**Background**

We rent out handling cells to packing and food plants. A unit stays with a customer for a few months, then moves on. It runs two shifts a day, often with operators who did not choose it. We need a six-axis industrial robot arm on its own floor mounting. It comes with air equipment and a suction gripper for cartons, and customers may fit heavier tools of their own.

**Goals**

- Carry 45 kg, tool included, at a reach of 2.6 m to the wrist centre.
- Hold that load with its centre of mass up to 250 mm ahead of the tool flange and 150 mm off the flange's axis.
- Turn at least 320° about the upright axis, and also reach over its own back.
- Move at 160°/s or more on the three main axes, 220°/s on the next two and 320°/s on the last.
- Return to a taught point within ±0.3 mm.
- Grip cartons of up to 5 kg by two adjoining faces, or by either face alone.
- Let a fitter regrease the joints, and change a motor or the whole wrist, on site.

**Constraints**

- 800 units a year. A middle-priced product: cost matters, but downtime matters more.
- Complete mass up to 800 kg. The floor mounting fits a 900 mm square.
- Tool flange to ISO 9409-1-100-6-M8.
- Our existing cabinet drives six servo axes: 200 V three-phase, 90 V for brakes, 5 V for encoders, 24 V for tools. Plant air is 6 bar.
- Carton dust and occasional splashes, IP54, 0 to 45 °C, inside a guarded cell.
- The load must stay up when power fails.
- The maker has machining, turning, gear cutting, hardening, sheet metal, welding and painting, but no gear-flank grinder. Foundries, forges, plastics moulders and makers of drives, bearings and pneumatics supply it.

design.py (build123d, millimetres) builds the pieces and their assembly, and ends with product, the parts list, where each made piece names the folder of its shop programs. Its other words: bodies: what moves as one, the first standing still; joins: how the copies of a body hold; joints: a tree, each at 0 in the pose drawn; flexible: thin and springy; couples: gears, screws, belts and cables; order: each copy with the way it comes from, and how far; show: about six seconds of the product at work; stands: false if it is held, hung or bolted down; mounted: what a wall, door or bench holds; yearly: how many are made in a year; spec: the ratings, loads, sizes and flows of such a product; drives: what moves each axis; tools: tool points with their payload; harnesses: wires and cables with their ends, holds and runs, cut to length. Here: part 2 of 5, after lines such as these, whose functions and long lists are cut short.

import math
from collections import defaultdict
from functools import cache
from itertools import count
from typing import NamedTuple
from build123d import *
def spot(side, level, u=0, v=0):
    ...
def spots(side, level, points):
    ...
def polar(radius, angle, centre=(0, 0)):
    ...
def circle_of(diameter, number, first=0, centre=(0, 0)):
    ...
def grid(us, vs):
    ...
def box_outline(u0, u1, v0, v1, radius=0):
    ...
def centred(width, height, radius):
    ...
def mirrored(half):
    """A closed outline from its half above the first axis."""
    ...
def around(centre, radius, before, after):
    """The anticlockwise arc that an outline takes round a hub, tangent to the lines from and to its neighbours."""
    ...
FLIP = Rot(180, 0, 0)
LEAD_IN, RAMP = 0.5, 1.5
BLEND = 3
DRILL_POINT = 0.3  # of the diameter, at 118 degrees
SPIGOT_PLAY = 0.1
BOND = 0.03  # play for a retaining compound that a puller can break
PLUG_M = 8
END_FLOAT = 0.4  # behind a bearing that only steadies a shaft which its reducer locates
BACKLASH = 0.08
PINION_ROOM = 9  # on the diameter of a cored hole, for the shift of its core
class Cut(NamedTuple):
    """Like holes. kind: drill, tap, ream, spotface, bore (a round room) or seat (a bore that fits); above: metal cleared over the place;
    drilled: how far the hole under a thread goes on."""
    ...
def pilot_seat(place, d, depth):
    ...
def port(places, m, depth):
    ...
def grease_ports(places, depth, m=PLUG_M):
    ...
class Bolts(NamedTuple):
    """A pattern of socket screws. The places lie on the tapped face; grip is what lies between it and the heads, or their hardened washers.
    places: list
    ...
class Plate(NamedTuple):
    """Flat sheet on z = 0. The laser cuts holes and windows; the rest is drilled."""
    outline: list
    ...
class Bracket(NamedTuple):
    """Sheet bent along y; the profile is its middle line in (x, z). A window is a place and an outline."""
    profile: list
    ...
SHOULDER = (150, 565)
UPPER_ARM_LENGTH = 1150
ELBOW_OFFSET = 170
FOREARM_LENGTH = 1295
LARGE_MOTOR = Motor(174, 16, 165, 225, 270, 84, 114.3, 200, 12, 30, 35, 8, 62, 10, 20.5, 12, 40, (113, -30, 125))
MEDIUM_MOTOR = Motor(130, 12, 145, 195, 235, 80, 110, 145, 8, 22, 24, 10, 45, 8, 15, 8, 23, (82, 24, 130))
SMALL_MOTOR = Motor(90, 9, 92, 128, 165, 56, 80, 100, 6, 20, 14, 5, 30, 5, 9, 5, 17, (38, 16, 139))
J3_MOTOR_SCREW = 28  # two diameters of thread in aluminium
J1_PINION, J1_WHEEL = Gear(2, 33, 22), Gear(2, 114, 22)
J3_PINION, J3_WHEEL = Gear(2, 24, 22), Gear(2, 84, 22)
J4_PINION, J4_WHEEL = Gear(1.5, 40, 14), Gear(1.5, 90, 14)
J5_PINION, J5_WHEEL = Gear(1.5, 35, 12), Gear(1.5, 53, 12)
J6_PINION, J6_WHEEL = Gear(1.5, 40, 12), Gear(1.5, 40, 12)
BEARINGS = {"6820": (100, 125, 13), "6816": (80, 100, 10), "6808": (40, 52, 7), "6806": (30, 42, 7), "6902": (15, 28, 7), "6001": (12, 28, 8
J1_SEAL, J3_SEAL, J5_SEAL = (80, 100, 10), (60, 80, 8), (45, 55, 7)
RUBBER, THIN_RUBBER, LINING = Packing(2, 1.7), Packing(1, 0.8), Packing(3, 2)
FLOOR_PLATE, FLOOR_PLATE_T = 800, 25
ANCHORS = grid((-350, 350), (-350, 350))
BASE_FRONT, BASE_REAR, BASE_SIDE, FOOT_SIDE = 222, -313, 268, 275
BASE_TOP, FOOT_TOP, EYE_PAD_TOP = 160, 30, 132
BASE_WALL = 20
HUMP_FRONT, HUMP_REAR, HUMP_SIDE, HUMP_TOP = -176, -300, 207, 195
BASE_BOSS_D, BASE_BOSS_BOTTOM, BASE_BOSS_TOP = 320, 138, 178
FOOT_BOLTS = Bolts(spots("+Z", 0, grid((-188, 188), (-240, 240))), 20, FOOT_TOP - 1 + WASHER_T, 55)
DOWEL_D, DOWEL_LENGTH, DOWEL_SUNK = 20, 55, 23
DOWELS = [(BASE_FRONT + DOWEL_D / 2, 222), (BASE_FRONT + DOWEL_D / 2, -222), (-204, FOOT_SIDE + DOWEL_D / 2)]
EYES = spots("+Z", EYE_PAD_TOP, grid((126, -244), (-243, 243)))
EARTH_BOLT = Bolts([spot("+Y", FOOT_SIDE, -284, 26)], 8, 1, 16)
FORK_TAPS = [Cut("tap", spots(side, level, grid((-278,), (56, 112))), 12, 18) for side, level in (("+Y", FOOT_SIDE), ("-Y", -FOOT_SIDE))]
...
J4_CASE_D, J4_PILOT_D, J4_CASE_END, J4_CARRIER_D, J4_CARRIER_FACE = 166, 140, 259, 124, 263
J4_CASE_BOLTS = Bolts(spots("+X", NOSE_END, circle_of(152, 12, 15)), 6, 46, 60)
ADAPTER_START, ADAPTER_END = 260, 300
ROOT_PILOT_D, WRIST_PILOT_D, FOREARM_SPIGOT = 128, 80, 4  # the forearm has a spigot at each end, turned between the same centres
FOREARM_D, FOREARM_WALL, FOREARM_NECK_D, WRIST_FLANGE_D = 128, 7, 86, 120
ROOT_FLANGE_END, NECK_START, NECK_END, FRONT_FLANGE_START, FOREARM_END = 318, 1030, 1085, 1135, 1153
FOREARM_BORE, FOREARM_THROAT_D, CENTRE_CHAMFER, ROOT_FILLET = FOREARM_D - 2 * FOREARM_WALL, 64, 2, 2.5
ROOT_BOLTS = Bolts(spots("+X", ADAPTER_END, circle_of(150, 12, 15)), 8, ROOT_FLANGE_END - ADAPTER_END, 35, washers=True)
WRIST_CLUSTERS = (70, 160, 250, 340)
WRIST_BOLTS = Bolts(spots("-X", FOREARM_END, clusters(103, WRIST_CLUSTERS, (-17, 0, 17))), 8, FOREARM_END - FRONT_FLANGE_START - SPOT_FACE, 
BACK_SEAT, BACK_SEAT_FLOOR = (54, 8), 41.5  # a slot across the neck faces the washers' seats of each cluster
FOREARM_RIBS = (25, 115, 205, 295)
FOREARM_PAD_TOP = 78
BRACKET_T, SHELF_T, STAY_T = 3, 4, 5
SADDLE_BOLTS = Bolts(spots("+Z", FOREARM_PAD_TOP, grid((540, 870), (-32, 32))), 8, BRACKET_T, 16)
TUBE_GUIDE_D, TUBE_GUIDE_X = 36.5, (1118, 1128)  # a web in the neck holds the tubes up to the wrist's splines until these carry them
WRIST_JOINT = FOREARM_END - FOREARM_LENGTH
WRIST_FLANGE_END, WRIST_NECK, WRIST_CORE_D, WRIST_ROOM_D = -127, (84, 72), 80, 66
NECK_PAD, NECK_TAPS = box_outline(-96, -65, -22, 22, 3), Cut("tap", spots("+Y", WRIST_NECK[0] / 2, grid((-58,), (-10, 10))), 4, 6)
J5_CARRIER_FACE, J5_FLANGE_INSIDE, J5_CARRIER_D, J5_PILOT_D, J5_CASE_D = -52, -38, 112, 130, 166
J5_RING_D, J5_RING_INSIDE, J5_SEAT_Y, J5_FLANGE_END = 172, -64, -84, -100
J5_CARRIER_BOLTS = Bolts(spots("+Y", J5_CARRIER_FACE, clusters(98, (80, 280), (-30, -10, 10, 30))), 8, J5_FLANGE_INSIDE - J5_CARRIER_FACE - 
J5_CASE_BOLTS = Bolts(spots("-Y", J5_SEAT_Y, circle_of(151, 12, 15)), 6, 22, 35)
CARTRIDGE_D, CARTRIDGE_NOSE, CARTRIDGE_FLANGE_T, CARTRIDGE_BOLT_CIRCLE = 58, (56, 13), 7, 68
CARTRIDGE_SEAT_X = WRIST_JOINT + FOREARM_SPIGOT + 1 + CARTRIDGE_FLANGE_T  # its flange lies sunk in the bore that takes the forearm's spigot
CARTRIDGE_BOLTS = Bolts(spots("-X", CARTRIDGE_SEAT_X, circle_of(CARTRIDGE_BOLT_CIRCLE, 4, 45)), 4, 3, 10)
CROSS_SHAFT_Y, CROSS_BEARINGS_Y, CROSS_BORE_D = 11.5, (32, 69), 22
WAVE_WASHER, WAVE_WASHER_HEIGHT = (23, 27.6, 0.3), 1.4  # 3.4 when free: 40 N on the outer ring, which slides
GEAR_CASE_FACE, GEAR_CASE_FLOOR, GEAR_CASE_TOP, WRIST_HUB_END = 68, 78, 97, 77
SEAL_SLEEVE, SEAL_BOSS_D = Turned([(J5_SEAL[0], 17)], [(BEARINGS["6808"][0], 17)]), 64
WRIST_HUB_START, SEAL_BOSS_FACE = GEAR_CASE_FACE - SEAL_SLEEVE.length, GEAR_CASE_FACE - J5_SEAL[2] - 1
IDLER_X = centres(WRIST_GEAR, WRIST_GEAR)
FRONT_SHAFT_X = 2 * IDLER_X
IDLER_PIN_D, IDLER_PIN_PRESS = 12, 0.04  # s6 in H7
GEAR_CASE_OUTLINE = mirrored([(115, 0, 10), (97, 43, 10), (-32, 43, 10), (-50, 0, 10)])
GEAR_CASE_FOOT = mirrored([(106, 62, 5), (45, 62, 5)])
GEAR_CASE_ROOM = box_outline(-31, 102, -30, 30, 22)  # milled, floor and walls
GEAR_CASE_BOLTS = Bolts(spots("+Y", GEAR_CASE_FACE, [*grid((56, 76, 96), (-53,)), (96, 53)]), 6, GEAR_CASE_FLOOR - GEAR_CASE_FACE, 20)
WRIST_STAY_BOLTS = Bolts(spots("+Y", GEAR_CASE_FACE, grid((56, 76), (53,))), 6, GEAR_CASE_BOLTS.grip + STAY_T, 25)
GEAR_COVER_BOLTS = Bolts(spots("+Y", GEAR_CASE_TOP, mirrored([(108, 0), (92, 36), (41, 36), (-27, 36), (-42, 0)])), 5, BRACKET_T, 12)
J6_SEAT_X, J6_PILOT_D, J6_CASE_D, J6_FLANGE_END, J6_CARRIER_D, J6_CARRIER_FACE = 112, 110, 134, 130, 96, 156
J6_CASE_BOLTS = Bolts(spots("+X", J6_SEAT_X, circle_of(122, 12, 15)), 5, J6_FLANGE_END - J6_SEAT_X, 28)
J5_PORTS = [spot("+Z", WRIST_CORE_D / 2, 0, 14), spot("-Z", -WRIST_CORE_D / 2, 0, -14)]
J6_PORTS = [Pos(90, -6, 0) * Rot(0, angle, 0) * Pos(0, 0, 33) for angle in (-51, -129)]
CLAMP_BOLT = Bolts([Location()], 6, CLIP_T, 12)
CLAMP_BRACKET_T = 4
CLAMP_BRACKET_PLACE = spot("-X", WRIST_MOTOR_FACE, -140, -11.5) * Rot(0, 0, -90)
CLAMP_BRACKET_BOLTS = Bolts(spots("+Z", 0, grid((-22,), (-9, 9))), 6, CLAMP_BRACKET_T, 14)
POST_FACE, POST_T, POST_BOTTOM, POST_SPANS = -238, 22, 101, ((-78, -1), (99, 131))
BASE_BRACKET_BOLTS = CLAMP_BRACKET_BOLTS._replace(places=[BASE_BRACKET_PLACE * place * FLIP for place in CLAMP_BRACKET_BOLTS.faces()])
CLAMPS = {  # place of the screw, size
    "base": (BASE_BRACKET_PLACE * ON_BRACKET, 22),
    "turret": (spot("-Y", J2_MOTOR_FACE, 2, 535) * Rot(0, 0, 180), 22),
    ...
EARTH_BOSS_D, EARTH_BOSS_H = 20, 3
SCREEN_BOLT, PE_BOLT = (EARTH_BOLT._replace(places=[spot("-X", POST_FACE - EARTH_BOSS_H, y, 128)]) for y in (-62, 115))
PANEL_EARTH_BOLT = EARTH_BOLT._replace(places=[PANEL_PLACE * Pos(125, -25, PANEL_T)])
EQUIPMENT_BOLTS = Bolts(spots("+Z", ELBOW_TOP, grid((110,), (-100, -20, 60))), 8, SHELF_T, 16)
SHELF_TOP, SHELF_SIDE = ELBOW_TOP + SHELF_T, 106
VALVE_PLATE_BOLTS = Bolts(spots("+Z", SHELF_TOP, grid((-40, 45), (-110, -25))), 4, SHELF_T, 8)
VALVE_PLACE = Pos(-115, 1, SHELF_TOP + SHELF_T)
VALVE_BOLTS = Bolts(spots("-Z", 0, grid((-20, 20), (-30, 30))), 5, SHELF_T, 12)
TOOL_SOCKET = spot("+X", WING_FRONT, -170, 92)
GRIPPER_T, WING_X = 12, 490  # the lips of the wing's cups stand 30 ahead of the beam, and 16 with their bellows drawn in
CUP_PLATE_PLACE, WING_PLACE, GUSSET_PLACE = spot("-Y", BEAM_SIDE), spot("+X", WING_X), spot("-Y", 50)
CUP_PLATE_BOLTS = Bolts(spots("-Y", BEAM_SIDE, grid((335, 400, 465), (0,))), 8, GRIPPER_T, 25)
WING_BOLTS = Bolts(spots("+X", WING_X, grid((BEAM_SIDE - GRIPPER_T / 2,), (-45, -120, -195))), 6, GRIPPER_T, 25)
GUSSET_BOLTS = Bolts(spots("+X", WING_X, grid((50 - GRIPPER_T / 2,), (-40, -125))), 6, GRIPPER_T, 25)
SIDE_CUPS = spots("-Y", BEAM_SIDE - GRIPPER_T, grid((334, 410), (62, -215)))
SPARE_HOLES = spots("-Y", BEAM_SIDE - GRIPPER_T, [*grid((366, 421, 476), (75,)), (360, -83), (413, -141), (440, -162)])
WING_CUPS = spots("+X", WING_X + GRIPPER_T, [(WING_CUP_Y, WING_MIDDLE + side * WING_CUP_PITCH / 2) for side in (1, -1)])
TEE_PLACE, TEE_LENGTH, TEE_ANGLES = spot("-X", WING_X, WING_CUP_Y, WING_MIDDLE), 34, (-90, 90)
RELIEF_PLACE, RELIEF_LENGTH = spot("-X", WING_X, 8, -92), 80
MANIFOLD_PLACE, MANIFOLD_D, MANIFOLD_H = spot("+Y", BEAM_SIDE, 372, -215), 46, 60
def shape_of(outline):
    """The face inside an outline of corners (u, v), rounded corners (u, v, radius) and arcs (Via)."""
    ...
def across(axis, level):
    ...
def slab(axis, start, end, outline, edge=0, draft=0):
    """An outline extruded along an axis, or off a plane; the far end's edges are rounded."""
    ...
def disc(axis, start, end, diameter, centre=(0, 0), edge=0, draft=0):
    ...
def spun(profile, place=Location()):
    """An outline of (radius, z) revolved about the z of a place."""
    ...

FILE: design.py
def faceted(facets, edge, inset=0):
    """The solid behind all facets (a point on it, its outward normal), with rounded creases."""
    with BuildPart() as part:
        Box(3000, 3000, 3000)
        for point, normal in facets:
            split(bisect_by=Plane(point, z_dir=normal).offset(-edge), keep=Keep.BOTTOM)
        offset(amount=edge - inset, kind=Kind.ARC)
    return part.part


def lofted(rows, radius, wall=0):
    """A smooth beam along z through rounded rectangles: (z, half width, inner face, outer face)."""
    with BuildPart() as part:
        loft([Plane.XY.offset(z) * shape_of(box_outline(wall - x, x - wall, y0 + wall, y1 - wall, radius)) for z, x, y0, y1 in rows])
    return part.part


def tap_drill(cut):
    """Diameter and full depth of the hole under a thread."""
    return {6.75: 6.8, 10.25: 10.2}.get(cut.d - cut.pitch, cut.d - cut.pitch), max(cut.drilled, cut.depth + math.ceil(2 * cut.pitch))


def cutters(*cuts):
    """The solids that drills, taps and boring tools take out."""
    solids = []
    for cut in cuts:
        r, z = cut.d / 2, -cut.depth
        if cut.kind == "tap":
            core, deep = tap_drill(cut)
            wall = [(r, cut.above), (r, z), (core / 2, z), (core / 2, -deep), (0, -deep - DRILL_POINT * core)]
        elif cut.kind in ("drill", "ream"):
            wall = [(r, cut.above), (r, z), (0, z - DRILL_POINT * cut.d)]
        elif cut.kind == "seat" and not cut.above:
            wall = [(r + LEAD_IN, 0), (r, -LEAD_IN), (r, z), (0, z)]
        else:
            wall = [(r, cut.above), (r, z), (0, z)]
        tool = spun([(0, cut.above), *wall])
        solids += [tool.moved(place) for place in cut.places]
    return solids


def stepped(steps, way, open_end=True):
    """(radius, z) along a list of steps, with a lead-in on every outside corner. way: 1 on a shaft, -1 in a bore."""
    points, start = [], 0
    for k, (d, end) in enumerate(steps):
        r = d / 2
        rise = [way * (d - steps[n][0]) / 2 if 0 <= n < len(steps) else (1 if n < 0 or open_end else -1) for n in (k - 1, k + 1)]
        (a, run_in), (b, run_out) = ((LEAD_IN, LEAD_IN) if h >= LEAD_IN else (h, RAMP) for h in rise)
        points += [(r - way * a, start), (r, start + run_in)] if a > 0 else [(r, start)]
        points += [(r, end - run_out), (r - way * b, end)] if b > 0 else [(r, end)]
        start = end
    return list(dict.fromkeys((round(r, 4), z) for r, z in points))


def turned(piece):
    through = bool(piece.inner) and piece.inner[-1][1] == piece.length
    axis = [] if through else [(0, piece.length), (0, piece.inner[-1][1] if piece.inner else 0)]
    return spun(stepped(piece.outer, 1) + axis + stepped(piece.inner, -1, through)[::-1])


def flank(module, teeth, backlash=BACKLASH, addendum=1.02):
    """(radius, half the tooth's angle) at the root, the pitch circle and the tip of a 20 degree involute."""
    pitch_r = module * teeth / 2
    base_r = pitch_r * math.cos(math.radians(20))

    def involute(r):
        angle = math.acos(min(base_r / r, 1))
        return math.tan(angle) - angle
    half = (math.pi * module / 2 - backlash) / (2 * pitch_r) + involute(pitch_r)
    return [(r, math.degrees(half - involute(r))) for r in (pitch_r - 1.25 * module, pitch_r, pitch_r + addendum * module)]


def toothed(gear, addendum=1.02):
    """The outline of all teeth; one stands on +x."""
    (root, a), (pitch, b), (tip, c) = flank(gear.module, gear.teeth, gear.backlash, addendum)
    edges, step = [], 360 / gear.teeth
    for k in range(gear.teeth):
        t = k * step
        edges += [Edge.make_three_point_arc(polar(root, t - a), polar(pitch, t - b), polar(tip, t - c)), Edge.make_line(polar(tip, t - c), polar(tip, t + c)),
                  Edge.make_three_point_arc(polar(tip, t + c), polar(pitch, t + b), polar(root, t + a)), Edge.make_line(polar(root, t + a), polar(root, t + step - a))]
    return Wire(edges)


def tooth_gaps(gear, start):
    """The ring that the hob takes out of a blank."""
    return slab("Z", start, start + gear.width, Face(Wire.make_circle(gear.tip_d / 2 + 1), [toothed(gear)]))


def spline_socket(spline):
    """The broach's outline: the play comes off the shaft, and the tips run clear."""
    return toothed(spline._replace(backlash=0), addendum=1.2)


def hexagon(flats):
    return circle_of(flats / math.cos(math.radians(30)), 6)


def folded(profile, thickness, y0, y1):
    """Sheet bent along y at an inside radius of one thickness; the profile is its middle line in (x, z)."""
    ways = [(Vector(b) - Vector(a)).normalized() for a, b in zip(profile, profile[1:])]
    sides = []
    for side in (1, -1):
        line = []
        for k, p in enumerate(profile):
            a, b = ways[max(k - 1, 0)], ways[min(k, len(ways) - 1)]
            q = Vector(p) + Vector(-a.Y - b.Y, a.X + b.X) * (side * thickness / 2 / (1 + a.dot(b)))
            line.append((q.X, q.Y) if a == b else (q.X, q.Y, thickness * (1 if a.cross(b).Z * side > 0 else 2)))
        sides += line[::side]
    return slab("Y", y0, y1, sides)


def bearing_seat(place, size, end_float=0):
    return Cut("seat", [place], BEARINGS[size][1] + BOND, BEARINGS[size][2] + end_float)


def clamp_pad(name, height, behind=10):
    place, d = CLAMPS[name]
    return slab(Plane(place), -height, 0, box_outline(-behind, d / 2 + 14, -11, 11, 4))


def clamp_tap(name, through=0):
    return CLAMP_BOLT.at(CLAMPS[name][0]).taps(through)


# ---- Castings

BASE_CUTS = [
    pilot_seat(spot("+Z", BASE_BOSS_TOP), J1_CARRIER_D, BASE_BOSS_TOP - J1_CARRIER_FACE),
    Cut("seat", [spot("+Z", J1_CARRIER_FACE)], 96, PIPE_FLANGE_T + SPIGOT_PLAY),
    FOOT_BOLTS._replace(grip=FOOT_TOP - 1).seats(2), FOOT_BOLTS.holes_from_joint(),
    J1_CARRIER_BOLTS.seats(2), J1_CARRIER_BOLTS.holes_from_joint(),
    Cut("drill", [J1_DRAIN_HOLE], J1_DRAIN_D, J1_CARRIER_FACE - J1_DRAIN_PLUG.position.Z), grease_ports([J1_DRAIN_PLUG], J1_DRAIN_HOLE.position.Y - J1_DRAIN_PLUG.position.Y + 5, 12),
    Cut("tap", EYES, 12, 24), port([AIR_INLET], 16, BASE_WALL), grease_ports([HUMP_PLUG], BASE_WALL + 12, 10), MARK_BOLT.taps(), SWITCH_SEAT_TAPS,
    *FORK_TAPS, EARTH_BOLT.taps(), PANEL_BOLTS.taps(), BASE_COVER_BOLTS.taps(), BASE_BRACKET_BOLTS.taps(), SCREEN_BOLT.taps(POST_T + EARTH_BOSS_H), PE_BOLT.taps(POST_T + EARTH_BOSS_H)]


@cache
def base_casting():
    inside_top = BASE_TOP - BASE_WALL
    with BuildPart() as base:
        add(slab("Z", 0, BASE_TOP, mirrored([(BASE_FRONT - 2, 172, 8), (176, 172, 14), (155, 194, 14), (155, BASE_SIDE, 8), (-123, BASE_SIDE, 8), (-123, HUMP_SIDE - 2, 12), (-230, HUMP_SIDE - 2, 8)]), edge=5))
        add(slab("X", HUMP_REAR, HUMP_FRONT, [(-HUMP_SIDE, 0), (HUMP_SIDE, 0), (HUMP_SIDE, 167, 8), (182, HUMP_TOP, 8), (-182, HUMP_TOP, 8), (-HUMP_SIDE, 167, 8)], edge=5))
        for s in (1, -1):
            add(slab("Z", 0, FOOT_TOP, [(140, s * 160, 5), (BASE_FRONT, s * 160, 5), (BASE_FRONT, s * 250, 8), (197, s * FOOT_SIDE, 8), (140, s * FOOT_SIDE, 5)], edge=3))
            fillet(base.edges(Select.NEW), BLEND)
            add(slab("Z", 0, FOOT_TOP, [(-112, s * 195, 5), (-112, s * 266, 5), (-170, s * 266, 8), (-184, s * FOOT_SIDE, 8), (-235, s * FOOT_SIDE, 5), (-235, s * 195, 5)], edge=3))
            fillet(base.edges(Select.NEW), BLEND)
            add(slab("Z", 0, EYE_PAD_TOP, box_outline(BASE_REAR, -216, s * 180, s * FOOT_SIDE, 8), edge=4))
            fillet(base.edges(Select.NEW), BLEND)
            # the step for the front lifting eye, and the scoop in the flank
            add(slab("Z", BASE_TOP + 1, EYE_PAD_TOP, box_outline(94, 180, s * 212, s * 300, 12), edge=5), mode=Mode.SUBTRACT)
            scoop = across("Y", s * 280) * shape_of([(-12, 114, 12), (28, 114, 12), (72, 170), (-66, 170)])
            loft([scoop, Pos(0, -s * 115, 47) * scoop], mode=Mode.SUBTRACT)
            add(disc("Z", inside_top, BASE_TOP + 3, 60, (186, s * 138), edge=2))
        add(slab("Z", -1, inside_top, mirrored([(200, 152, 14), (162, 152, 14), (130, 185, 14), (HUMP_REAR + BASE_WALL, 185, 14)]), edge=10), mode=Mode.SUBTRACT)
        add(slab("Z", -1, 100, box_outline(-103, 135, BASE_WALL - BASE_SIDE, BASE_SIDE - BASE_WALL, 14), edge=10), mode=Mode.SUBTRACT)
        add(slab("Z", 100, HUMP_TOP - BASE_WALL, box_outline(HUMP_REAR + BASE_WALL, HUMP_FRONT - BASE_WALL, -172, 172, 14), edge=10), mode=Mode.SUBTRACT)
        add(slab("Z", -1, 96, box_outline(-278, -234, -246, 246, 14), edge=10), mode=Mode.SUBTRACT)
        add(spun([(0, BASE_BOSS_BOTTOM), (BASE_BOSS_D / 2 - 15, BASE_BOSS_BOTTOM, 10), (BASE_BOSS_D / 2 + 8, BASE_TOP - 4), (BASE_BOSS_D / 2, BASE_BOSS_TOP), (0, BASE_BOSS_TOP)]))
        add([slab("Y", HUMP_SIDE - 4, HUMP_SIDE + 3, RATING_PAD, edge=1), slab(Plane(MARK_BOLT.places[0]), -30, 0, box_outline(-16, 16, -40, 9, 6), edge=2)])
        add(slab(Plane(J1_DRAIN_PLUG), -50, 0, centred(*J1_DRAIN_LUG, 6), edge=2))
        add([disc("Z", 100, 200, 72), disc("Z", BASE_BOSS_TOP, 200, J1_CASE_D + 12)], mode=Mode.SUBTRACT)
        add([slab("X", POST_FACE, POST_FACE + POST_T, box_outline(*span, POST_BOTTOM, HUMP_TOP - 10, 5)) for span in POST_SPANS])
        add([disc(Plane(place), -EARTH_BOSS_H, 0, EARTH_BOSS_D) for place in SCREEN_BOLT.places + PE_BOLT.places])
        add(slab(Plane(PANEL_SEAT), -PANEL_PAD_H, 0, centred(*PANEL_SIZE, 6)))
        add(slab(Plane(PANEL_SEAT), 1, -BASE_WALL - 15, centred(*PANEL_WINDOW, 8)), mode=Mode.SUBTRACT)
        add(slab(Plane(BASE_COVER_SEAT), 1, -BASE_WALL - 5, HAND_HOLE), mode=Mode.SUBTRACT)
    return base.part


def machined(casting, cuts):
    with BuildPart() as part:
        add(casting)
        add(cutters(*cuts), mode=Mode.SUBTRACT, clean=False)
    return part.part


def make_base():
    return machined(base_casting(), BASE_CUTS)


TURRET_CUTS = [
    pilot_seat(spot("-Z", TURRET_BOTTOM), J1_PILOT_D, J1_PILOT_DEPTH),
    Cut("bore", [spot("-Z", TURRET_BOTTOM + J1_PILOT_DEPTH)], J1_WHEEL.tip_d + 8, J1_BEARING_LEVEL - TURRET_BOTTOM - J1_PILOT_DEPTH),
    bearing_seat(spot("-Z", J1_BEARING_LEVEL), "6820", END_FLOAT),
    Cut("bore", [spot("-Z", J1_SEAL_LEVEL - 2)], 118, 2),
    Cut("seat", [spot("-Z", J1_SEAL_LEVEL)], *J1_SEAL[1:]),
    J1_CASE_BOLTS.taps(), DOG_BOLTS.taps(), SWITCH_TAPS,
    *MEDIUM_MOTOR.mount(J1_MOTOR_PLACE), Cut("bore", [J1_MOTOR_PLACE], J1_PINION.tip_d + PINION_ROOM, 60),
    pilot_seat(spot("+Y", J2_SEAT_Y, *SHOULDER), J2_PILOT_D, 20),
    Cut("bore", [spot("+Y", J2_SEAT_Y - 20, *SHOULDER)], J2_CARRIER_D + 8, J2_SEAT_Y - 20 - J2_CARRIER_BACK + 3),
    J2_CASE_BOLTS.taps(through=32), *LARGE_MOTOR.mount(J2_MOTOR_PLACE),
    TOWER_BOLTS.taps(), DECK_BOLTS.taps(), DUCT_BOLTS.taps(), SHOULDER_HOOD_BOLTS.taps(),
    Cut("tap", [REAR_BUFFER], 12, 18), Cut("tap", [FRONT_BUFFER], 12, 18), clamp_tap("turret"), clamp_tap("trough"),
    grease_ports([TURRET_PLUG], 52, 12), grease_ports([J1_NIPPLE], DRUM_TOP - J1_CARRIER_TOP), DRUM_BOLT.taps(), grease_ports(J2_PORTS, 45)]


def buffer_shelf(place, depth):
    """A shelf on two cheeks, with a window under the buffer's stud."""
    with BuildPart() as shelf:
        add(slab("Y", -40, 25, [(-38, 0, 5), (-44, -depth), (44, -depth), (38, 0, 5)], edge=3))
        add(slab("Y", 30, -24, box_outline(-28, 28, -28, -12, 5)), mode=Mode.SUBTRACT)
    return shelf.part.moved(place)

@cache
def turret_casting():
    flank_plane = Plane((TOWER_X[0] + 6, TURRET_WALL_Y, 0), z_dir=(*polar(1, 120), 0))
    with BuildPart() as bucket:
        add(slab("Y", -220, TURRET_WALL_Y, BUCKET[:3] + [(60, 300), (80, 722)], edge=6))
        add(slab("Y", -220, J2_MOTOR_FACE + 14, BUCKET))
        split(bisect_by=flank_plane, keep=Keep.BOTTOM)
    with BuildPart() as room:
        add(slab("Y", -230, J2_MOTOR_FACE, BUCKET_ROOM))
        # the room follows the J2 barrel up to the hood's rim, so that the barrel's wall stays even
        add(slab("Y", J2_MOTOR_FACE, TURRET_WALL_Y - 14, BUCKET_ROOM[:3] + [(64, J1_MOTOR_FACE), (64, 400, 20), (-16, 450, 30), (-16, 610, 60), (8, 663, 6)]))
        split(bisect_by=flank_plane.offset(-14), keep=Keep.BOTTOM)
    with BuildPart() as turret:
        add(bucket.part)
        add(slab("Y", J2_MOTOR_FACE, TURRET_WALL_Y, [(0, 330), *around(SHOULDER, J2_BARREL_D / 2, (165, 330), (0, 685))], edge=6))
        add(disc("Y", 0, J2_SEAT_Y, J2_BARREL_D - 6, SHOULDER))
        add(disc("Z", TURRET_FLANGE_TOP, DRUM_TOP, DRUM_D, edge=8))
        add(disc("Z", TURRET_FLANGE_TOP, J1_MOTOR_FACE, 112, tuple(J1_MOTOR_PLACE.position)[:2]))
        split(bisect_by=SHOULDER_SEAM, keep=Keep.BOTTOM)
        add(spun([(0, TURRET_BOTTOM), (TURRET_FLANGE_D / 2, TURRET_BOTTOM), (TURRET_FLANGE_D / 2, TURRET_FLANGE_TOP, 3), (DRUM_D / 2 + 1, TURRET_FLANGE_TOP, 7), (DRUM_D / 2 - 2, TURRET_FLANGE_TOP + 12), (0, TURRET_FLANGE_TOP + 12)]))
        add(slab(Plane(DOG_PLACE), 0, TURRET_FLANGE_TOP - TURRET_BOTTOM, box_outline(195, 232, -26, 26, 6), edge=3))
        # the tower and the trough lead the harness out to the duct
        add(slab("Y", 0, TOWER_Y, box_outline(*TOWER_X, 322, TOWER_TOP, 10)))
        add(slab("Y", 0, DUCT_FACE, box_outline(*TOWER_X, 322, DECK_TOP, 6)))
        add([buffer_shelf(REAR_BUFFER, 40), buffer_shelf(FRONT_BUFFER, 58)])
        split(bisect_by=Plane.XY.offset(TURRET_BOTTOM))
        add(disc("Z", TURRET_FLANGE_TOP, TURRET_PLUG.position.Z, 38, tuple(TURRET_PLUG.position)[:2], edge=3))
        fillet(turret.edges(Select.NEW), BLEND)
        add(room.part, mode=Mode.SUBTRACT)
        add(disc("Y", 40, -3, J2_CARRIER_D + 18, SHOULDER, edge=4))
        add(slab("Y", J2_MOTOR_FACE, 30, box_outline(SHOULDER[0] - 92, SHOULDER[0] + 92, SHOULDER[1] - 92, SHOULDER[1] + 92, 16)))
        add(slab("X", -112, -42, [(0, 350), (250, 350, 8), (250, 416, 8), (88, 416, 14), (88, 556, 10), (0, 556)]), mode=Mode.SUBTRACT)
        for place in (TOWER_SEAT, DECK_SEAT):
            add(slab(Plane(place), 1, -20, HAND_HOLE), mode=Mode.SUBTRACT)
        add(disc("Y", 235, DUCT_FACE, DUCT_MOUTH_D + 4, DUCT_MOUTH), mode=Mode.SUBTRACT)
        add([clamp_pad("trough", 14), disc("Z", 330, J1_SEAL_LEVEL + 15, 120, edge=4)])
        add(slab("Z", *J1_GREASE_WAY, box_outline(110, 179, -8, 8, 4)).rotate(Axis.Z, math.degrees(math.atan2(TURRET_PLUG.position.Y, TURRET_PLUG.position.X))), mode=Mode.SUBTRACT)
        add([disc("Z", TURRET_BOTTOM, 360, 86), disc("Y", J2_MOTOR_FACE, J2_SEAT_Y, 80, SHOULDER)], mode=Mode.SUBTRACT)
    return turret.part


def make_turret():
    return machined(turret_casting(), TURRET_CUTS)


def hood_sides(outline, plane, margin, draft):
    """Facets that rise from a margin inside an anticlockwise outline, and lean in by the draft."""
    facets = []
    for a, b in zip(outline, outline[1:] + outline[:1]):
        p, q = (plane.from_local_coords(c[:2]) for c in (a, b))
        out = (q - p).cross(plane.z_dir).normalized()
        facets.append((p - out * margin, out + plane.z_dir * math.tan(math.radians(draft))))
    return facets


SHOULDER_HOOD_FACETS = [
    *hood_sides(on_shoulder_seam(BUCKET), SHOULDER_SEAM, HOOD_BRIM, 2),
    (SHOULDER_SEAM.offset(-30).origin, -SHOULDER_SEAM.z_dir),
    ((0, -302, 0), (0, -1, 0)),
    ((0, 0, 722), (0, 0, 1)),
    ((0, -120, 722), (0, -0.4, 1)),
    ((0, -120, 721), (-0.46, -0.36, 1)),
    ((0, -120, 723), (-0.5, 0.2, 1)),
    ((30, -302, 0), (-0.42, -1, 0)),
]
SHOULDER_HOOD_CUTS = [SHOULDER_HOOD_BOLTS.holes_from_joint()]


@cache
def shoulder_hood_casting():
    with BuildPart() as hood:
        add(faceted(SHOULDER_HOOD_FACETS, CREASE))
        add(slab(SHOULDER_HOOD_JOINT, 0, HOOD_FLANGE_T, on_shoulder_seam(BUCKET), edge=2))
        add(faceted(SHOULDER_HOOD_FACETS, CREASE, HOOD_WALL), mode=Mode.SUBTRACT)
        split(bisect_by=SHOULDER_HOOD_JOINT)
    return hood.part


def make_shoulder_hood():
    return machined(shoulder_hood_casting(), SHOULDER_HOOD_CUTS)


CABLE_COVER_CUTS = [CABLE_COVER_BOLTS.seats(22)._replace(d=15), CABLE_COVER_BOLTS.holes_from_joint()]


@cache
def cable_cover_casting():
    with BuildPart() as cover:
        add(slab("Y", DUCT_SEAM, DUCT_SEAM + 17, DUCT_OUTLINE, edge=4))
        add(slab("Y", DUCT_SEAM, CABLE_COVER_TOP, CABLE_COVER_CROWN, edge=5))
        fillet(cover.edges(Select.NEW), BLEND)
        add(slab("Y", DUCT_SEAM, CABLE_COVER_TOP - HOOD_WALL, CABLE_COVER_ROOM, edge=4), mode=Mode.SUBTRACT)
    return cover.part


def make_cable_cover():
    return machined(cable_cover_casting(), CABLE_COVER_CUTS)


ARM_HEAD = Pos(0, 0, UPPER_ARM_LENGTH)
UPPER_ARM_CUTS = [
    pilot_seat(spot("-Y", HUB_BACK), J2_CARRIER_D, J2_CARRIER_FACE - HUB_BACK),
    pilot_seat(ARM_HEAD * spot("-Y", HEAD_BACK), J3_CARRIER_D, J3_CARRIER_FACE - HEAD_BACK),
    Cut("seat", [ARM_HEAD * spot("-Y", J3_CARRIER_FACE)], 76, PIPE_FLANGE_T + SPIGOT_PLAY),
    *[cut for bolts in (HUB_SMALL_BOLTS, HUB_LARGE_BOLTS, J3_CARRIER_BOLTS.at(ARM_HEAD)) for cut in (bolts.holes_from_joint(), bolts.seats(6))],
    LOWER_COVER_BOLTS.taps(), LOWER_CLIP_BOLT.taps(), UPPER_COVER_BOLTS.taps(), UPPER_CLIP_BOLT.taps(), SPARE_TAP, port([HUB_PLUG], PLUG_M, HUB_FLOOR - J2_CARRIER_FACE + 2),
    grease_ports([ARM_PLUG], ARM_COVER_FACE - J3_CARRIER_FACE + 1, 10), Cut("tap", spots("+Y", HUB_RIM + 2, HUB_BOSSES), 12, 20), clamp_tap("lower arm"), clamp_tap("upper arm")]


STOP_FLANKS = [Plane(Rot(0, 90 - side * STOP_WEDGE_ANGLE, 0) * turn) for side, turn in ((1, Location()), (-1, FLIP))]


def stop_wedge(wall=0):
    """About the J3 axis: two radial flanks, and a back that tapers and slopes down into the beam. With a wall: the room inside."""
    (_, near), (half, far) = (polar(r, STOP_WEDGE_ANGLE - 90) for r in STOP_WEDGE_RADII)
    run = STOP_WEDGE_TIP + far
    facets = [*((flank.origin, flank.z_dir) for flank in STOP_FLANKS), ((0, 0, near), (0, 0, 1)), ((0, STOP_WEDGE_TOP, 0), (0, -1, 0)), ((0, HEAD_FLOOR + wall, 0), (0, 1, 0)),
              ((0, STOP_WEDGE_TOP, far), (0, -run, STOP_WEDGE_TOP - STOP_WEDGE_FOOT + 4)), *(((side * half, 0, far), (side * run, 0, -half)) for side in (1, -1))]
    return faceted(facets, wall + BLEND, wall)


@cache
def upper_arm_casting():
    head = (0, UPPER_ARM_LENGTH)
    with BuildPart() as recess:
        add(spun([(HUB_BOSS_R, 270), (HUB_BOSS_R + 2, HUB_FLOOR, 3), (HUB_RECESS_R - 7, HUB_FLOOR, 6), (HUB_RECESS_R, HUB_RIM), (HUB_RECESS_R, 270)], spot("+Y", 0)))
        add(slab("Y", HUB_BACK, 280, box_outline(-86, 86, 113, 200, 8)), mode=Mode.SUBTRACT)
    with BuildPart() as arm:
        add(spun([(0, HUB_BACK), (HUB_R, HUB_BACK), (HUB_RIM_R, HUB_RIM, 8), (0, HUB_RIM)], spot("+Y", 0) * Rot(0, 0, -90)))
        add(lofted(FAIRING_ROWS, 14))
        add(lofted(ARM_ROWS, 20))
        add(recess.part, mode=Mode.SUBTRACT)
        add([disc("Y", HUB_FLOOR, V_RING_SEAT, 2 * HUB_BOSS_R, edge=1), disc("Y", V_RING_SEAT, HUB_BOSS_TOP, V_RING_D)])
        add(slab("Y", HUB_FLOOR - 4, 232, box_outline(-44, 44, 30, 130), edge=8))
        add(slab("Y", 200, ARM_COVER_FACE, ARM_PAD, edge=2))
        for x, z in HUB_BOSSES:
            add(disc("Y", HUB_FLOOR - 4, HUB_RIM + 2, 30, (x, z), edge=3))
            add(slab("Y", HUB_FLOOR - 4, HUB_RIM - 4, box_outline(60, 140, -6, 6), edge=4).rotate(Axis.Y, -math.degrees(math.atan2(z, x))))
        add(slab("Y", HEAD_BACK, ARM_COVER_FACE, around(head, HEAD_R, (HEAD_R + 1, HEAD_BOTTOM, 8), (-HEAD_R - 1, HEAD_BOTTOM, 8)), edge=2))
        fillet(arm.edges(Select.NEW), BLEND)
        add(slab("Y", 140, 64, STOP_LUG, edge=3))
        fillet(arm.edges(Select.NEW), BLEND)
        add(ARM_HEAD * stop_wedge())
        add(ARM_HEAD * stop_wedge(ARM_WALL), mode=Mode.SUBTRACT)
        # the cable way: hub, neck, beam and head
        add(lofted([(140, *ARM_ROWS[1][1:]), *ARM_ROWS[1:-1], (1050, 98, 149, 238)], 10, ARM_WALL), mode=Mode.SUBTRACT)
        add(disc("Y", 270, HUB_FLOOR + 4, 2 * (HUB_BOSS_R - ARM_WALL), edge=12), mode=Mode.SUBTRACT)
        add(slab("Z", 0, 160, box_outline(-32, 32, 150, 220, 12)), mode=Mode.SUBTRACT)
        add(slab("Y", 250, 205, box_outline(-52, 52, 138, 240, 12)), mode=Mode.SUBTRACT)
        add(slab("Y", 250, HEAD_FLOOR, [(-52, 1038, 12), (52, 1038, 12), *around(head, 82, (84, 1092, 20), (-84, 1092, 20))], edge=5), mode=Mode.SUBTRACT)
        add(ARM_HEAD * slab("Y", ARM_COVER_FACE, HEAD_FLOOR - 2, [(92, -15), (92, 15), (55, 15, 14), (55, -15, 14)]).rotate(Axis.Y, -math.degrees(math.atan2(*J3_GREASE_AT[::-1]))))
        add(disc("Y", HEAD_BACK, HEAD_FLOOR, J3_PIPE.inner[0][0] + 4, head, draft=-10), mode=Mode.SUBTRACT)
        add([clamp_pad("lower arm", 44), clamp_pad("upper arm", 34)])
    return arm.part


def make_upper_arm():
    return machined(upper_arm_casting(), UPPER_ARM_CUTS)


FOREARM_LINE = Pos(0, 0, ELBOW_OFFSET)
WHEEL_ROOM = Cut("bore", [spot("+X", J4_GEAR_X - 2, *FOREARM_AXIS)], 88, J4_GEAR_X - 2 - GEAR_FLOOR)  # milled with the bearing's seat
ELBOW_HOUSING_CUTS = [
    pilot_seat(spot("+Y", J3_SEAT_Y), J3_PILOT_D, 26),
    Cut("bore", [spot("+Y", J3_SEAT_Y - 26)], J3_WHEEL.tip_d + 8, J3_SEAT_Y - 26 - J3_BEARING_LEVEL),
    bearing_seat(spot("+Y", J3_BEARING_LEVEL), "6816", END_FLOAT),
    Cut("bore", [spot("+Y", J3_SEAL_LEVEL + 1)], 94, 1),
    Cut("seat", [spot("+Y", J3_SEAL_LEVEL)], *J3_SEAL[1:]),
    J3_CASE_BOLTS.taps(), grease_ports([ELBOW_PLUG], 41, 10), grease_ports(J3_PORTS, 29), grease_ports(GEARBOX_PORTS, GEARBOX_WALL + 3),
    *MEDIUM_MOTOR.mount(J3_MOTOR_PLACE, J3_MOTOR_SCREW), Cut("bore", [J3_MOTOR_PLACE], J3_PINION.tip_d + PINION_ROOM, 60),
    pilot_seat(spot("+X", NOSE_END, *FOREARM_AXIS), J4_PILOT_D, NOSE_END - J4_GEAR_X + 2),
    WHEEL_ROOM, bearing_seat(spot("+X", GEAR_FLOOR, *FOREARM_AXIS), "6902", WAVE_WASHER_HEIGHT),
    J4_CASE_BOLTS.at(FOREARM_LINE).taps(),
    *[cut for place, gear, depth in ((J4_MOTOR_PLACE, J4_PINION, 67), (J5_MOTOR_PLACE, J5_PINION, 48), (J6_MOTOR_PLACE, J6_PINION, 41))
      for cut in (*SMALL_MOTOR.mount(place), Cut("bore", [place], gear.tip_d + PINION_ROOM, depth))],
    *[bolts.taps() for bolts in ELBOW_HOOD_BOLTS], *[STOP_PAD_BOLTS.at(place).taps() for place in STOP_PAD_PLACES],
    EQUIPMENT_BOLTS.taps(), ELBOW_COVER_BOLTS.taps(WING_FRONT - WRIST_MOTOR_FACE), port([TOOL_SOCKET], 16, 20), CLAMP_BRACKET_BOLTS.at(CLAMP_BRACKET_PLACE).taps()]


@cache
def elbow_housing_casting():
    gearbox = [((WRIST_MOTOR_FACE - 20, 0, 0), (-1, 0, 0)), ((GEARBOX_FRONT, 0, 0), (1, 0, 0)), ((0, ELBOW_SIDE, 0), (0, 1, 0)), ((0, 0, ELBOW_TOP), (0, 0, 1)),
               ((128, 0, ELBOW_TOP), (0.75, 0, 1)), ((104, -140, 0), (0.35, -1, 0)), ((104, 0, 30), (0.8, 0, -1)), ((132, ELBOW_SIDE, 0), (1, 1, 0))]
    with BuildPart() as housing:
        add(slab("Y", J3_MOTOR_FACE, 14, ELBOW_BACK))
        add(slab("Y", J3_MOTOR_FACE, ELBOW_SIDE, [(100, 60), (100, 300), (-111, 150), (-98, 126), (-26, 138, 8), (0, 90)]))
        add(slab("Y", J3_MOTOR_FACE, 44, [(0, 60), (0, 200), (-150, 112), (-80, 40)]))
        add(slab("Y", 0, 72, box_outline(100, 172, -6, 6), edge=4).rotate(Axis.Y, -141))
        fillet(housing.edges(Select.NEW), BLEND)
        add(slab(ELBOW_SEAM, -22, 0, ELBOW_RIM))
        split(bisect_by=ELBOW_SEAM, keep=Keep.BOTTOM)
        add(slab("X", -90, WRIST_MOTOR_FACE, box_outline(-30, 70, 174, 330, 6)), mode=Mode.SUBTRACT)
        add(slab("Y", -30, 70, [(WRIST_MOTOR_FACE, 80), (WRIST_MOTOR_FACE, 180), (-10, 180), (-10, 150, 8), (16, 100)], edge=5), mode=Mode.SUBTRACT)
        add(spun([(0, J3_MOTOR_FACE), (J3_BARREL_R, J3_MOTOR_FACE), (J3_BARREL_R, 56, 8), (130, 68, 6), (129, J3_SEAT_Y), (0, J3_SEAT_Y)], spot("+Y", 0)))
        add([disc("Y", 0, 62, 92, J3_MOTOR_AT, edge=10), disc("Y", 0, 26, 168, J3_MOTOR_AT, edge=8)])
        add(slab("Z", *ELBOW_GUSSET_Z, ELBOW_GUSSET))
        add(slab("X", WRIST_MOTOR_FACE, WING_FRONT, ELBOW_WING))
        add(faceted(gearbox, 6).split(Plane.YZ.offset(WRIST_MOTOR_FACE)))
        add(disc("X", WRIST_MOTOR_FACE + 10, NOSE_END, NOSE_D, FOREARM_AXIS, edge=6))
        fillet(housing.edges(Select.NEW), BLEND)
        add(disc(Plane(ELBOW_PLUG), -22, 0, 24, edge=2))
        (a, b), (c, d) = ([(place * Pos(u, 0, 0)).position for u in (-STOP_PAD[0] / 2, STOP_PAD[0] / 2)] for place in STOP_PAD_PLACES)
        add(slab("Y", 10, STOP_PAD_Y + STOP_PAD[1] / 2, [(p.X, p.Z) for p in (a, b, d, c)]))
        add(slab("Y", 10, ELBOW_SIDE + 4, [(a.X, a.Z), (c.X, c.Z), (105, 38), (95, 62)]))
        add([disc("Y", J3_MOTOR_FACE, J3_SEAT_Y, 66), slab(Plane(ELBOW_COVER_SEAT), 0, WRIST_MOTOR_FACE - WING_FRONT, ELBOW_HAND_HOLE)], mode=Mode.SUBTRACT)
        add(faceted([*gearbox, ((WRIST_MOTOR_FACE + 6, 0, 0), (-1, 0, 0)), ((0, 0, ELBOW_TOP - 13), (0, 0, 1)), ((0, 0, 48), (0, 0, -1))], GEARBOX_WALL + 7, GEARBOX_WALL), mode=Mode.SUBTRACT)
    return housing.part


def make_elbow_housing():
    return machined(elbow_housing_casting(), ELBOW_HOUSING_CUTS)


# One lobe covers the three wrist motors, the other the J3 motor.
UPPER_LOBE = [((120, 0, 0), (1, 0, 0)), ((0, 74, 0), (0, 1, 0)), ((0, 0, 298), (0, 0, 1)), ((0, 0, 60), (0, 0, -1)), ((-89, 0, 298), (-0.58, 0, 0.81)),
              ((-143, 74, 260), (-0.62, 0.76, -0.2)), ((-146, 74, 260), (-0.94, -0.12, 0.3)), HOOD_FLANK]
LOWER_LOBE = [((120, 0, 0), (1, 0, 0)), ((0, 20, 0), (0, 1, 0)), ((0, -208, 0), (0, -1, 0)), ((0, 0, -110), (0, -0.15, -1)), ((-68, 0, -110), (-0.33, -0.1, -0.94)),
              ((-161, 0, -77), (-0.87, -0.03, -0.49)), ((-198, 0, -11), (-1, 0, -0.1)), ((-205, 0, 64), (-0.62, 0, 0.78)), HOOD_FLANK, ((0, 0, 200), (0, 0, 1))]
ELBOW_HOOD_CUTS = [*[bolts.holes_from_joint() for bolts in ELBOW_HOOD_BOLTS], port([AIR_OUTLET], 16, AIR_OUTLET_BOSS + 4)]


@cache
def elbow_hood_casting():
    bulge = [((WRIST_MOTOR_FACE, -196, 0), (1, -0.7, 0)), ((WRIST_MOTOR_FACE, 0, 0), (1, 0, 0)), ((0, -150, 0), (0, 1, 0)), ((0, -196, 118), (0, -0.45, 1)), ((-196, -208, 0), (-1, -0.9, -0.2)), ((0, -254, 0), (0, -1, 0)), *LOWER_LOBE[3:8]]
    seam, back, front = ELBOW_SEAM.offset(THIN_RUBBER.fitted), J3_MOTOR_FACE - THIN_RUBBER.fitted, WRIST_MOTOR_FACE - THIN_RUBBER.fitted
    with BuildPart() as hood:
        add([faceted(UPPER_LOBE, CREASE), faceted(LOWER_LOBE, CREASE), faceted(bulge, CREASE)])
        add(slab(seam, 0, HOOD_FLANGE_T, ELBOW_RIM))
        add(slab(seam, -20, HOOD_FLANGE_T, box_outline(-144, 0, back - HOOD_FLANGE_T, J3_MOTOR_FACE)))
        add(slab("Y", back, back - HOOD_FLANGE_T, ELBOW_BACK))
        add(slab("X", front, front - HOOD_FLANGE_T, [(60, 300), *HOOD_FRONT, (J3_MOTOR_FACE, 0), (-100, 124), (60, 280)]))
        add([faceted(UPPER_LOBE, CREASE, HOOD_WALL), faceted(LOWER_LOBE, CREASE, HOOD_WALL), faceted(bulge, CREASE, HOOD_WALL)], mode=Mode.SUBTRACT)
        add(disc(Plane(AIR_OUTLET), -AIR_OUTLET_BOSS, 0, 30, edge=2))
        add(disc(Plane(GROMMET_PLACE), -HOOD_WALL - 1, 1, GROMMET_HOLE_D), mode=Mode.SUBTRACT)
        add(slab(seam, -400, 0, box_outline(-400, 400, back, 200)), mode=Mode.SUBTRACT)
        split(bisect_by=Plane.YZ.offset(front), keep=Keep.BOTTOM)
    return hood.part


def make_elbow_hood():
    return machined(elbow_hood_casting(), ELBOW_HOOD_CUTS)


BACK_SEAT_PLACES = [Rot(angle - 90, 0, 0) * Pos(FOREARM_END - WRIST_BOLTS.grip - BACK_SEAT[1] / 2, 0, BACK_SEAT_FLOOR) * Rot(0, 0, 90) for angle in WRIST_CLUSTERS]
FOREARM_CUTS = [
    ROOT_BOLTS.holes_from_joint(), WRIST_BOLTS.holes_from_joint(),
    Cut("drill", [spot("+X", TUBE_GUIDE_X[1])], TUBE_GUIDE_D, TUBE_GUIDE_X[1] - TUBE_GUIDE_X[0] + 1, 2)]


def back_seats():
    with BuildPart() as slots:
        with BuildSketch(*(Plane(place) for place in BACK_SEAT_PLACES)):
            SlotOverall(*BACK_SEAT)
        extrude(amount=WRIST_FLANGE_D / 2)
    return slots.part


def spigot_end(face, out, pilot_d, flange_d):
    """(radius, x) from the axis over a spigot and the flange's face to its rim."""
    pilot, rim, end = (pilot_d - SPIGOT_PLAY) / 2, flange_d / 2, face + out * FOREARM_SPIGOT
    return [(0, end), (pilot - LEAD_IN, end), (pilot, end - out * LEAD_IN), (pilot, face), (rim - LEAD_IN, face), (rim, face - out * LEAD_IN)]

FOREARM_ROOT, FOREARM_FRONT = spigot_end(ADAPTER_END, -1, ROOT_PILOT_D, J4_CASE_D), spigot_end(FOREARM_END, 1, WRIST_PILOT_D, WRIST_FLANGE_D)


@cache
def forearm_casting():
    tube, neck, axis = FOREARM_D / 2, FOREARM_NECK_D / 2, spot("+X", 0)
    bore, throat, eye, (web_start, web_end) = FOREARM_BORE / 2, FOREARM_THROAT_D / 2, TUBE_GUIDE_D / 2 - 2.5, TUBE_GUIDE_X
    start, end = ADAPTER_END - FOREARM_SPIGOT, FOREARM_END + FOREARM_SPIGOT
    with BuildPart() as forearm:
        add(spun([*FOREARM_ROOT, (J4_CASE_D / 2, ROOT_FLANGE_END - LEAD_IN), (J4_CASE_D / 2 - LEAD_IN, ROOT_FLANGE_END), (tube, ROOT_FLANGE_END, ROOT_FILLET), (tube, NECK_START, 40), (neck, NECK_END, 40),
                  (neck, FRONT_FLANGE_START, 2), (WRIST_FLANGE_D / 2, FRONT_FLANGE_START, 1.5), *FOREARM_FRONT[::-1]], axis))
        rib = slab("Z", 30, WRIST_FLANGE_D / 2 - 2, box_outline(NECK_START, FRONT_FLANGE_START + 10, -9, 9), edge=5)
        add([rib.rotate(Axis.X, angle - 90) for angle in FOREARM_RIBS])
        add([disc("Z", 40, FOREARM_PAD_TOP, 28, tuple(place.position)[:2], draft=4) for place in SADDLE_BOLTS.places])
        fillet(forearm.edges(Select.NEW), BLEND)
        add(spun([(0, start), (bore + CENTRE_CHAMFER, start), (bore, start + CENTRE_CHAMFER), (bore, NECK_START, 30), (throat, NECK_END, 40), (throat, web_start - 6, 4), (eye, web_start + 1),
                  (eye, web_end), (throat, web_end - 4, 3), (throat, end - CENTRE_CHAMFER), (throat + CENTRE_CHAMFER, end), (0, end)], axis), mode=Mode.SUBTRACT)
    return forearm.part


def make_forearm():
    with BuildPart() as forearm:
        add(machined(forearm_casting(), [*FOREARM_CUTS, SADDLE_BOLTS.taps()]))
        add(back_seats(), mode=Mode.SUBTRACT)
    return forearm.part


WRIST_CENTRE = Pos(FOREARM_LENGTH, 0, 0)
WRIST_BODY_CUTS = [
    Cut("seat", [spot("-X", WRIST_JOINT)], WRIST_PILOT_D, CARTRIDGE_SEAT_X - WRIST_JOINT), Cut("seat", [spot("-X", CARTRIDGE_SEAT_X)], CARTRIDGE_D, 84),
    WRIST_BOLTS.within(WRIST_CENTRE).taps(WRIST_FLANGE_END - WRIST_JOINT),
    pilot_seat(spot("-Y", J5_CARRIER_FACE - 2), J5_CARRIER_D, 2),
    Cut("bore", [spot("-Y", J5_CARRIER_FACE)], WRIST_ROOM_D, CROSS_BEARINGS_Y[0] - J5_CARRIER_FACE),
    bearing_seat(spot("-Y", CROSS_BEARINGS_Y[0]), "6001"), J5_CARRIER_BOLTS.holes_from_joint(), J5_CARRIER_BOLTS.seats(3), CARTRIDGE_BOLTS.taps(),
    Cut("drill", [spot("+Y", WRIST_HUB_END)], CROSS_BORE_D, 48), bearing_seat(spot("+Y", WRIST_HUB_END), "6001", WAVE_WASHER_HEIGHT)]
WRIST_BODY_PORTS = [grease_ports(J5_PORTS, PLUG_M), NECK_TAPS]


@cache
def wrist_body_casting():
    (w, h), hub = WRIST_NECK, (BEARINGS["6808"][0] - BOND) / 2
    with BuildPart() as body:
        add(spun([(0, WRIST_JOINT), (WRIST_FLANGE_D / 2, WRIST_JOINT), (WRIST_FLANGE_D / 2, WRIST_FLANGE_END, 3), (45, WRIST_FLANGE_END, 2), (43, -116, 6), (34, -102), (0, -102)], spot("+X", 0)))
        add(slab("X", WRIST_FLANGE_END, 0, box_outline(-w / 2, w / 2, -h / 2, h / 2, 24)))
        add(spun([(0, J5_CARRIER_FACE - 2), (60, J5_CARRIER_FACE - 2), (60, J5_FLANGE_INSIDE, 3), (WRIST_CORE_D / 2, J5_FLANGE_INSIDE, 1), (WRIST_CORE_D / 2, 45, 10), (24, 45, 4),
                  (23.5, WRIST_HUB_START), (hub, WRIST_HUB_START), (hub, WRIST_HUB_END), (0, WRIST_HUB_END)], spot("+Y", 0)))
        add(slab("Y", 0, w / 2 + 2, NECK_PAD, edge=1))
        add(disc("X", WRIST_JOINT, 0, 55), mode=Mode.SUBTRACT)
    return body.part


def make_wrist_body():
    return machined(wrist_body_casting(), WRIST_BODY_CUTS + WRIST_BODY_PORTS)


TILTING_HOUSING_CUTS = [
    pilot_seat(spot("-Y", J5_SEAT_Y), J5_PILOT_D, J5_RING_INSIDE - J5_SEAT_Y + 1), J5_CASE_BOLTS.taps(through=20),
    pilot_seat(spot("+X", J6_SEAT_X), J6_PILOT_D, 9), Cut("bore", [spot("+X", J6_SEAT_X - 9)], 38, 25), J6_CASE_BOLTS.taps(),
    Cut("bore", [spot("+Y", GEAR_CASE_FACE, FRONT_SHAFT_X)], 46, 6), Cut("seat", [spot("+Y", GEAR_CASE_FACE - 6, FRONT_SHAFT_X)], 40, 59), GEAR_CASE_BOLTS.taps(), WRIST_STAY_BOLTS.taps()]
TILTING_HOUSING_PORTS = [grease_ports(J6_PORTS, 24)]


@cache
def tilting_housing_casting():
    with BuildPart() as housing:
        # the head is a wedge, so that it clears the neck at both ends of the swing
        add(slab("Y", J5_RING_INSIDE - 6, 50, mirrored([(108, 65, 3), (100, 65, 6), (54, 8, 12)])))
        add(disc("X", 102, J6_SEAT_X, J6_CASE_D))
        add(slab("Y", GEAR_CASE_FACE, 48, GEAR_CASE_FOOT, edge=3))
        add(disc("Y", J5_RING_INSIDE, -26, J5_PILOT_D + 4, edge=4), mode=Mode.SUBTRACT)
        add(slab("Y", J5_SEAT_Y, J5_RING_INSIDE, around((0, 0), J5_RING_D / 2, (104, 58, 8), (104, -58, 8)), edge=3))
    return housing.part


def make_tilting_housing():
    return machined(tilting_housing_casting(), TILTING_HOUSING_CUTS + TILTING_HOUSING_PORTS)


GEAR_CASE_CUTS = [
    Cut("seat", [spot("-Y", SEAL_BOSS_FACE)], *J5_SEAL[1:]), bearing_seat(spot("-Y", GEAR_CASE_FACE), "6808", END_FLOAT)._replace(above=1), Cut("bore", [spot("-Y", GEAR_CASE_FACE + 7)], 48, 4),
    Cut("seat", [spot("-Y", GEAR_CASE_FACE, FRONT_SHAFT_X)], 40, 11), Cut("ream", [spot("-Y", GEAR_CASE_FACE, IDLER_X)], IDLER_PIN_D, 14),
    GEAR_CASE_BOLTS.holes_from_joint(), WRIST_STAY_BOLTS._replace(grip=GEAR_CASE_BOLTS.grip).holes_from_joint(), GEAR_CASE_BOLTS.seats(2), GEAR_COVER_BOLTS.taps()]


@cache
def gear_case_casting():
    with BuildPart() as case:
        add(slab("Y", GEAR_CASE_FACE, GEAR_CASE_TOP, GEAR_CASE_OUTLINE))
        add(slab("Y", GEAR_CASE_FACE, GEAR_CASE_FLOOR, GEAR_CASE_FOOT, edge=2))
        add(disc("Y", GEAR_CASE_FACE, SEAL_BOSS_FACE, SEAL_BOSS_D, draft=2))
        add(slab("Y", GEAR_CASE_TOP, GEAR_CASE_FLOOR, GEAR_CASE_ROOM), mode=Mode.SUBTRACT)
    return case.part


def make_gear_case():
    return machined(gear_case_casting(), GEAR_CASE_CUTS)


# ---- Sheet and plate


def cover_over(places, at):
    """A rectangular cover with a margin round its screws."""
    holes = Bolts(places, 6, COVER_T, 0).holes().within(at)
    width, height = (2 * (max(tuple(p.position)[k] for p in holes.places) + COVER_MARGIN) for k in (0, 1))
    return Plate(centred(width, height, COVER_MARGIN), COVER_T, [holes])


def plate_blank(sheet):
    with BuildPart() as part:
        with BuildSketch():
            add(shape_of(sheet.outline))
            for window in sheet.windows:
                add(shape_of(window), mode=Mode.SUBTRACT)
            for cut in sheet.holes:
                with Locations([tuple(place.position)[:2] for place in cut.places]):
                    Circle(cut.d / 2, mode=Mode.SUBTRACT)
        extrude(amount=sheet.thickness, dir=(0, 0, 1))
    return part.part


def plate(sheet):
    return machined(plate_blank(sheet), sheet.drilled) if sheet.drilled else plate_blank(sheet)


def bracket(sheet):
    with BuildPart() as part:
        add(folded(sheet.profile, sheet.thickness, *sheet.span))
        add(cutters(*sheet.holes, *sheet.drilled), mode=Mode.SUBTRACT)
        for place, outline in sheet.windows:
            add(slab(Plane(place), 0, -sheet.thickness, outline), mode=Mode.SUBTRACT)
    return part.part


def shifted(outline, place):
    return [(u + place.position.X, v + place.position.Y, *r) for u, v, *r in outline]


FLOOR_PLATE_PLACE = Pos(0, 0, -FLOOR_PLATE_T)
FLOOR_SHEET = Plate(centred(FLOOR_PLATE, FLOOR_PLATE, 3), FLOOR_PLATE_T, [Cut("drill", spots("+Z", 0, ANCHORS), 22, 0)], drilled=[
    FOOT_BOLTS.taps(FLOOR_PLATE_T).within(FLOOR_PLATE_PLACE), Cut("ream", spots("+Z", FLOOR_PLATE_T, DOWELS), DOWEL_D, FLOOR_PLATE_T + 2)])
PANEL_UNITS = [*((place, SOCKET_CUTOUTS[name], SOCKET_BOLTS[name]) for name, place in SOCKET_PLACES.items()), (BATTERY_PLACE, BATTERY_CUTOUT, BATTERY_BOLTS)]
PANEL_SHEET = Plate(centred(*PANEL_SIZE, 6), PANEL_T, [PANEL_BOLTS.holes().within(PANEL_PLACE)],
                    [shifted(centred(*size, 3), PANEL_PLACE.inverse() * place) for place, size, _ in PANEL_UNITS],
                    [*(bolts.at(place).taps().within(PANEL_PLACE) for place, _, bolts in PANEL_UNITS), PANEL_EARTH_BOLT.taps().within(PANEL_PLACE)])
TOWER_SHEET = cover_over(TOWER_BOLTS.places, TOWER_SEAT)  # the deck takes the same plate
ELBOW_COVER_SHEET = cover_over(ELBOW_COVER_BOLTS.places, ELBOW_COVER_SEAT)
LOWER_COVER_SEAT = spot("+Y", ARM_COVER_FACE, 0, 188)
LOWER_COVER_SHEET = cover_over(spots("+Y", ARM_COVER_FACE, LOWER_COVER_POINTS), LOWER_COVER_SEAT)
UPPER_COVER_PLACE = spot("-Y", ARM_COVER_FACE + COVER_GRIP)
UPPER_COVER_SHEET = Plate(UPPER_COVER, COVER_T, [cut.within(UPPER_COVER_PLACE) for cut in (UPPER_COVER_BOLTS.holes(), Cut("drill", [ARM_PLUG], 21, 0))])
DUCT_PLATE_PLACE = spot("-Y", DUCT_SEAM)
DUCT_SHEET = Plate(DUCT_OUTLINE, DUCT_T, [Cut("drill", [Pos(*DUCT_MOUTH)], DUCT_MOUTH_D, 0), Cut("drill", [Pos(*SHOULDER)], DUCT_EYE_D, 0)], drilled=[
    cut.within(DUCT_PLATE_PLACE) for cut in (DUCT_BOLTS.holes()._replace(above=6.5), DUCT_BOLTS.seats(6.5), CABLE_COVER_BOLTS.taps(DUCT_T), clamp_tap("duct", DUCT_T))])
GEAR_COVER_PLACE = spot("-Y", GEAR_CASE_TOP + BRACKET_T)
GEAR_COVER_SHEET = Plate(GEAR_CASE_OUTLINE, BRACKET_T, [GEAR_COVER_BOLTS.holes().within(GEAR_COVER_PLACE)])
VALVE_SHEET = Plate([(60, -125, 4), (60, -10, 4), (-58, -10, 4), (-58, SHELF_SIDE, 4), (-168, SHELF_SIDE, 4), (-168, -125, 4)], SHELF_T,
                    [VALVE_PLATE_BOLTS.holes(), VALVE_BOLTS.at(VALVE_PLACE).holes(), Cut("drill", spots("+Z", 0, grid((-155, -125), (-95, -45, 95))), 6.6, 0)])
CUP_SHEET = Plate([(313, -240, 6), (WING_X, -240, 3), (WING_X, 82, 3), (313, 82, 6)], GRIPPER_T, drilled=[
    cut.within(CUP_PLATE_PLACE) for cut in (CUP_PLATE_BOLTS.holes(), WING_BOLTS.taps(), port([*SIDE_CUPS, MANIFOLD_PLACE], 10, GRIPPER_T + 3), Cut("tap", SPARE_HOLES, 6, GRIPPER_T + 3))])
WING_SHEET = Plate([(-28, -15, 4), (-28, -219, 4), (100, -219, 4), (114, -205, 4), (114, -20, 4), (97, -3, 4), (66, -3, 4), (54, -15, 4)], GRIPPER_T, drilled=[
    cut.within(WING_PLACE) for cut in (WING_BOLTS.holes(), GUSSET_BOLTS.holes(), port([*WING_CUPS, RELIEF_PLACE, TEE_PLACE], 10, GRIPPER_T + 3))])
GUSSET_SHEET = Plate([(WING_X, -15), (408, -15), (408, -47, 4), (464, -156, 4), (WING_X, -156)], GRIPPER_T, drilled=[GUSSET_BOLTS.taps().within(GUSSET_PLACE)])

CLAMP_SHEET = Bracket([(-32, CLAMP_BRACKET_T / 2), (0, CLAMP_BRACKET_T / 2), (0, 94)], CLAMP_BRACKET_T, (-18, 18), [CLAMP_BRACKET_BOLTS.holes()], drilled=[clamp_tap("elbow").within(CLAMP_BRACKET_PLACE)])
DOG_SHEET = Bracket(DOG_PROFILE, DOG_T, (-24, 24), [DOG_BOLTS.holes().within(DOG_PLACE), DOG_PIN_BOLT.holes().within(DOG_PLACE)])
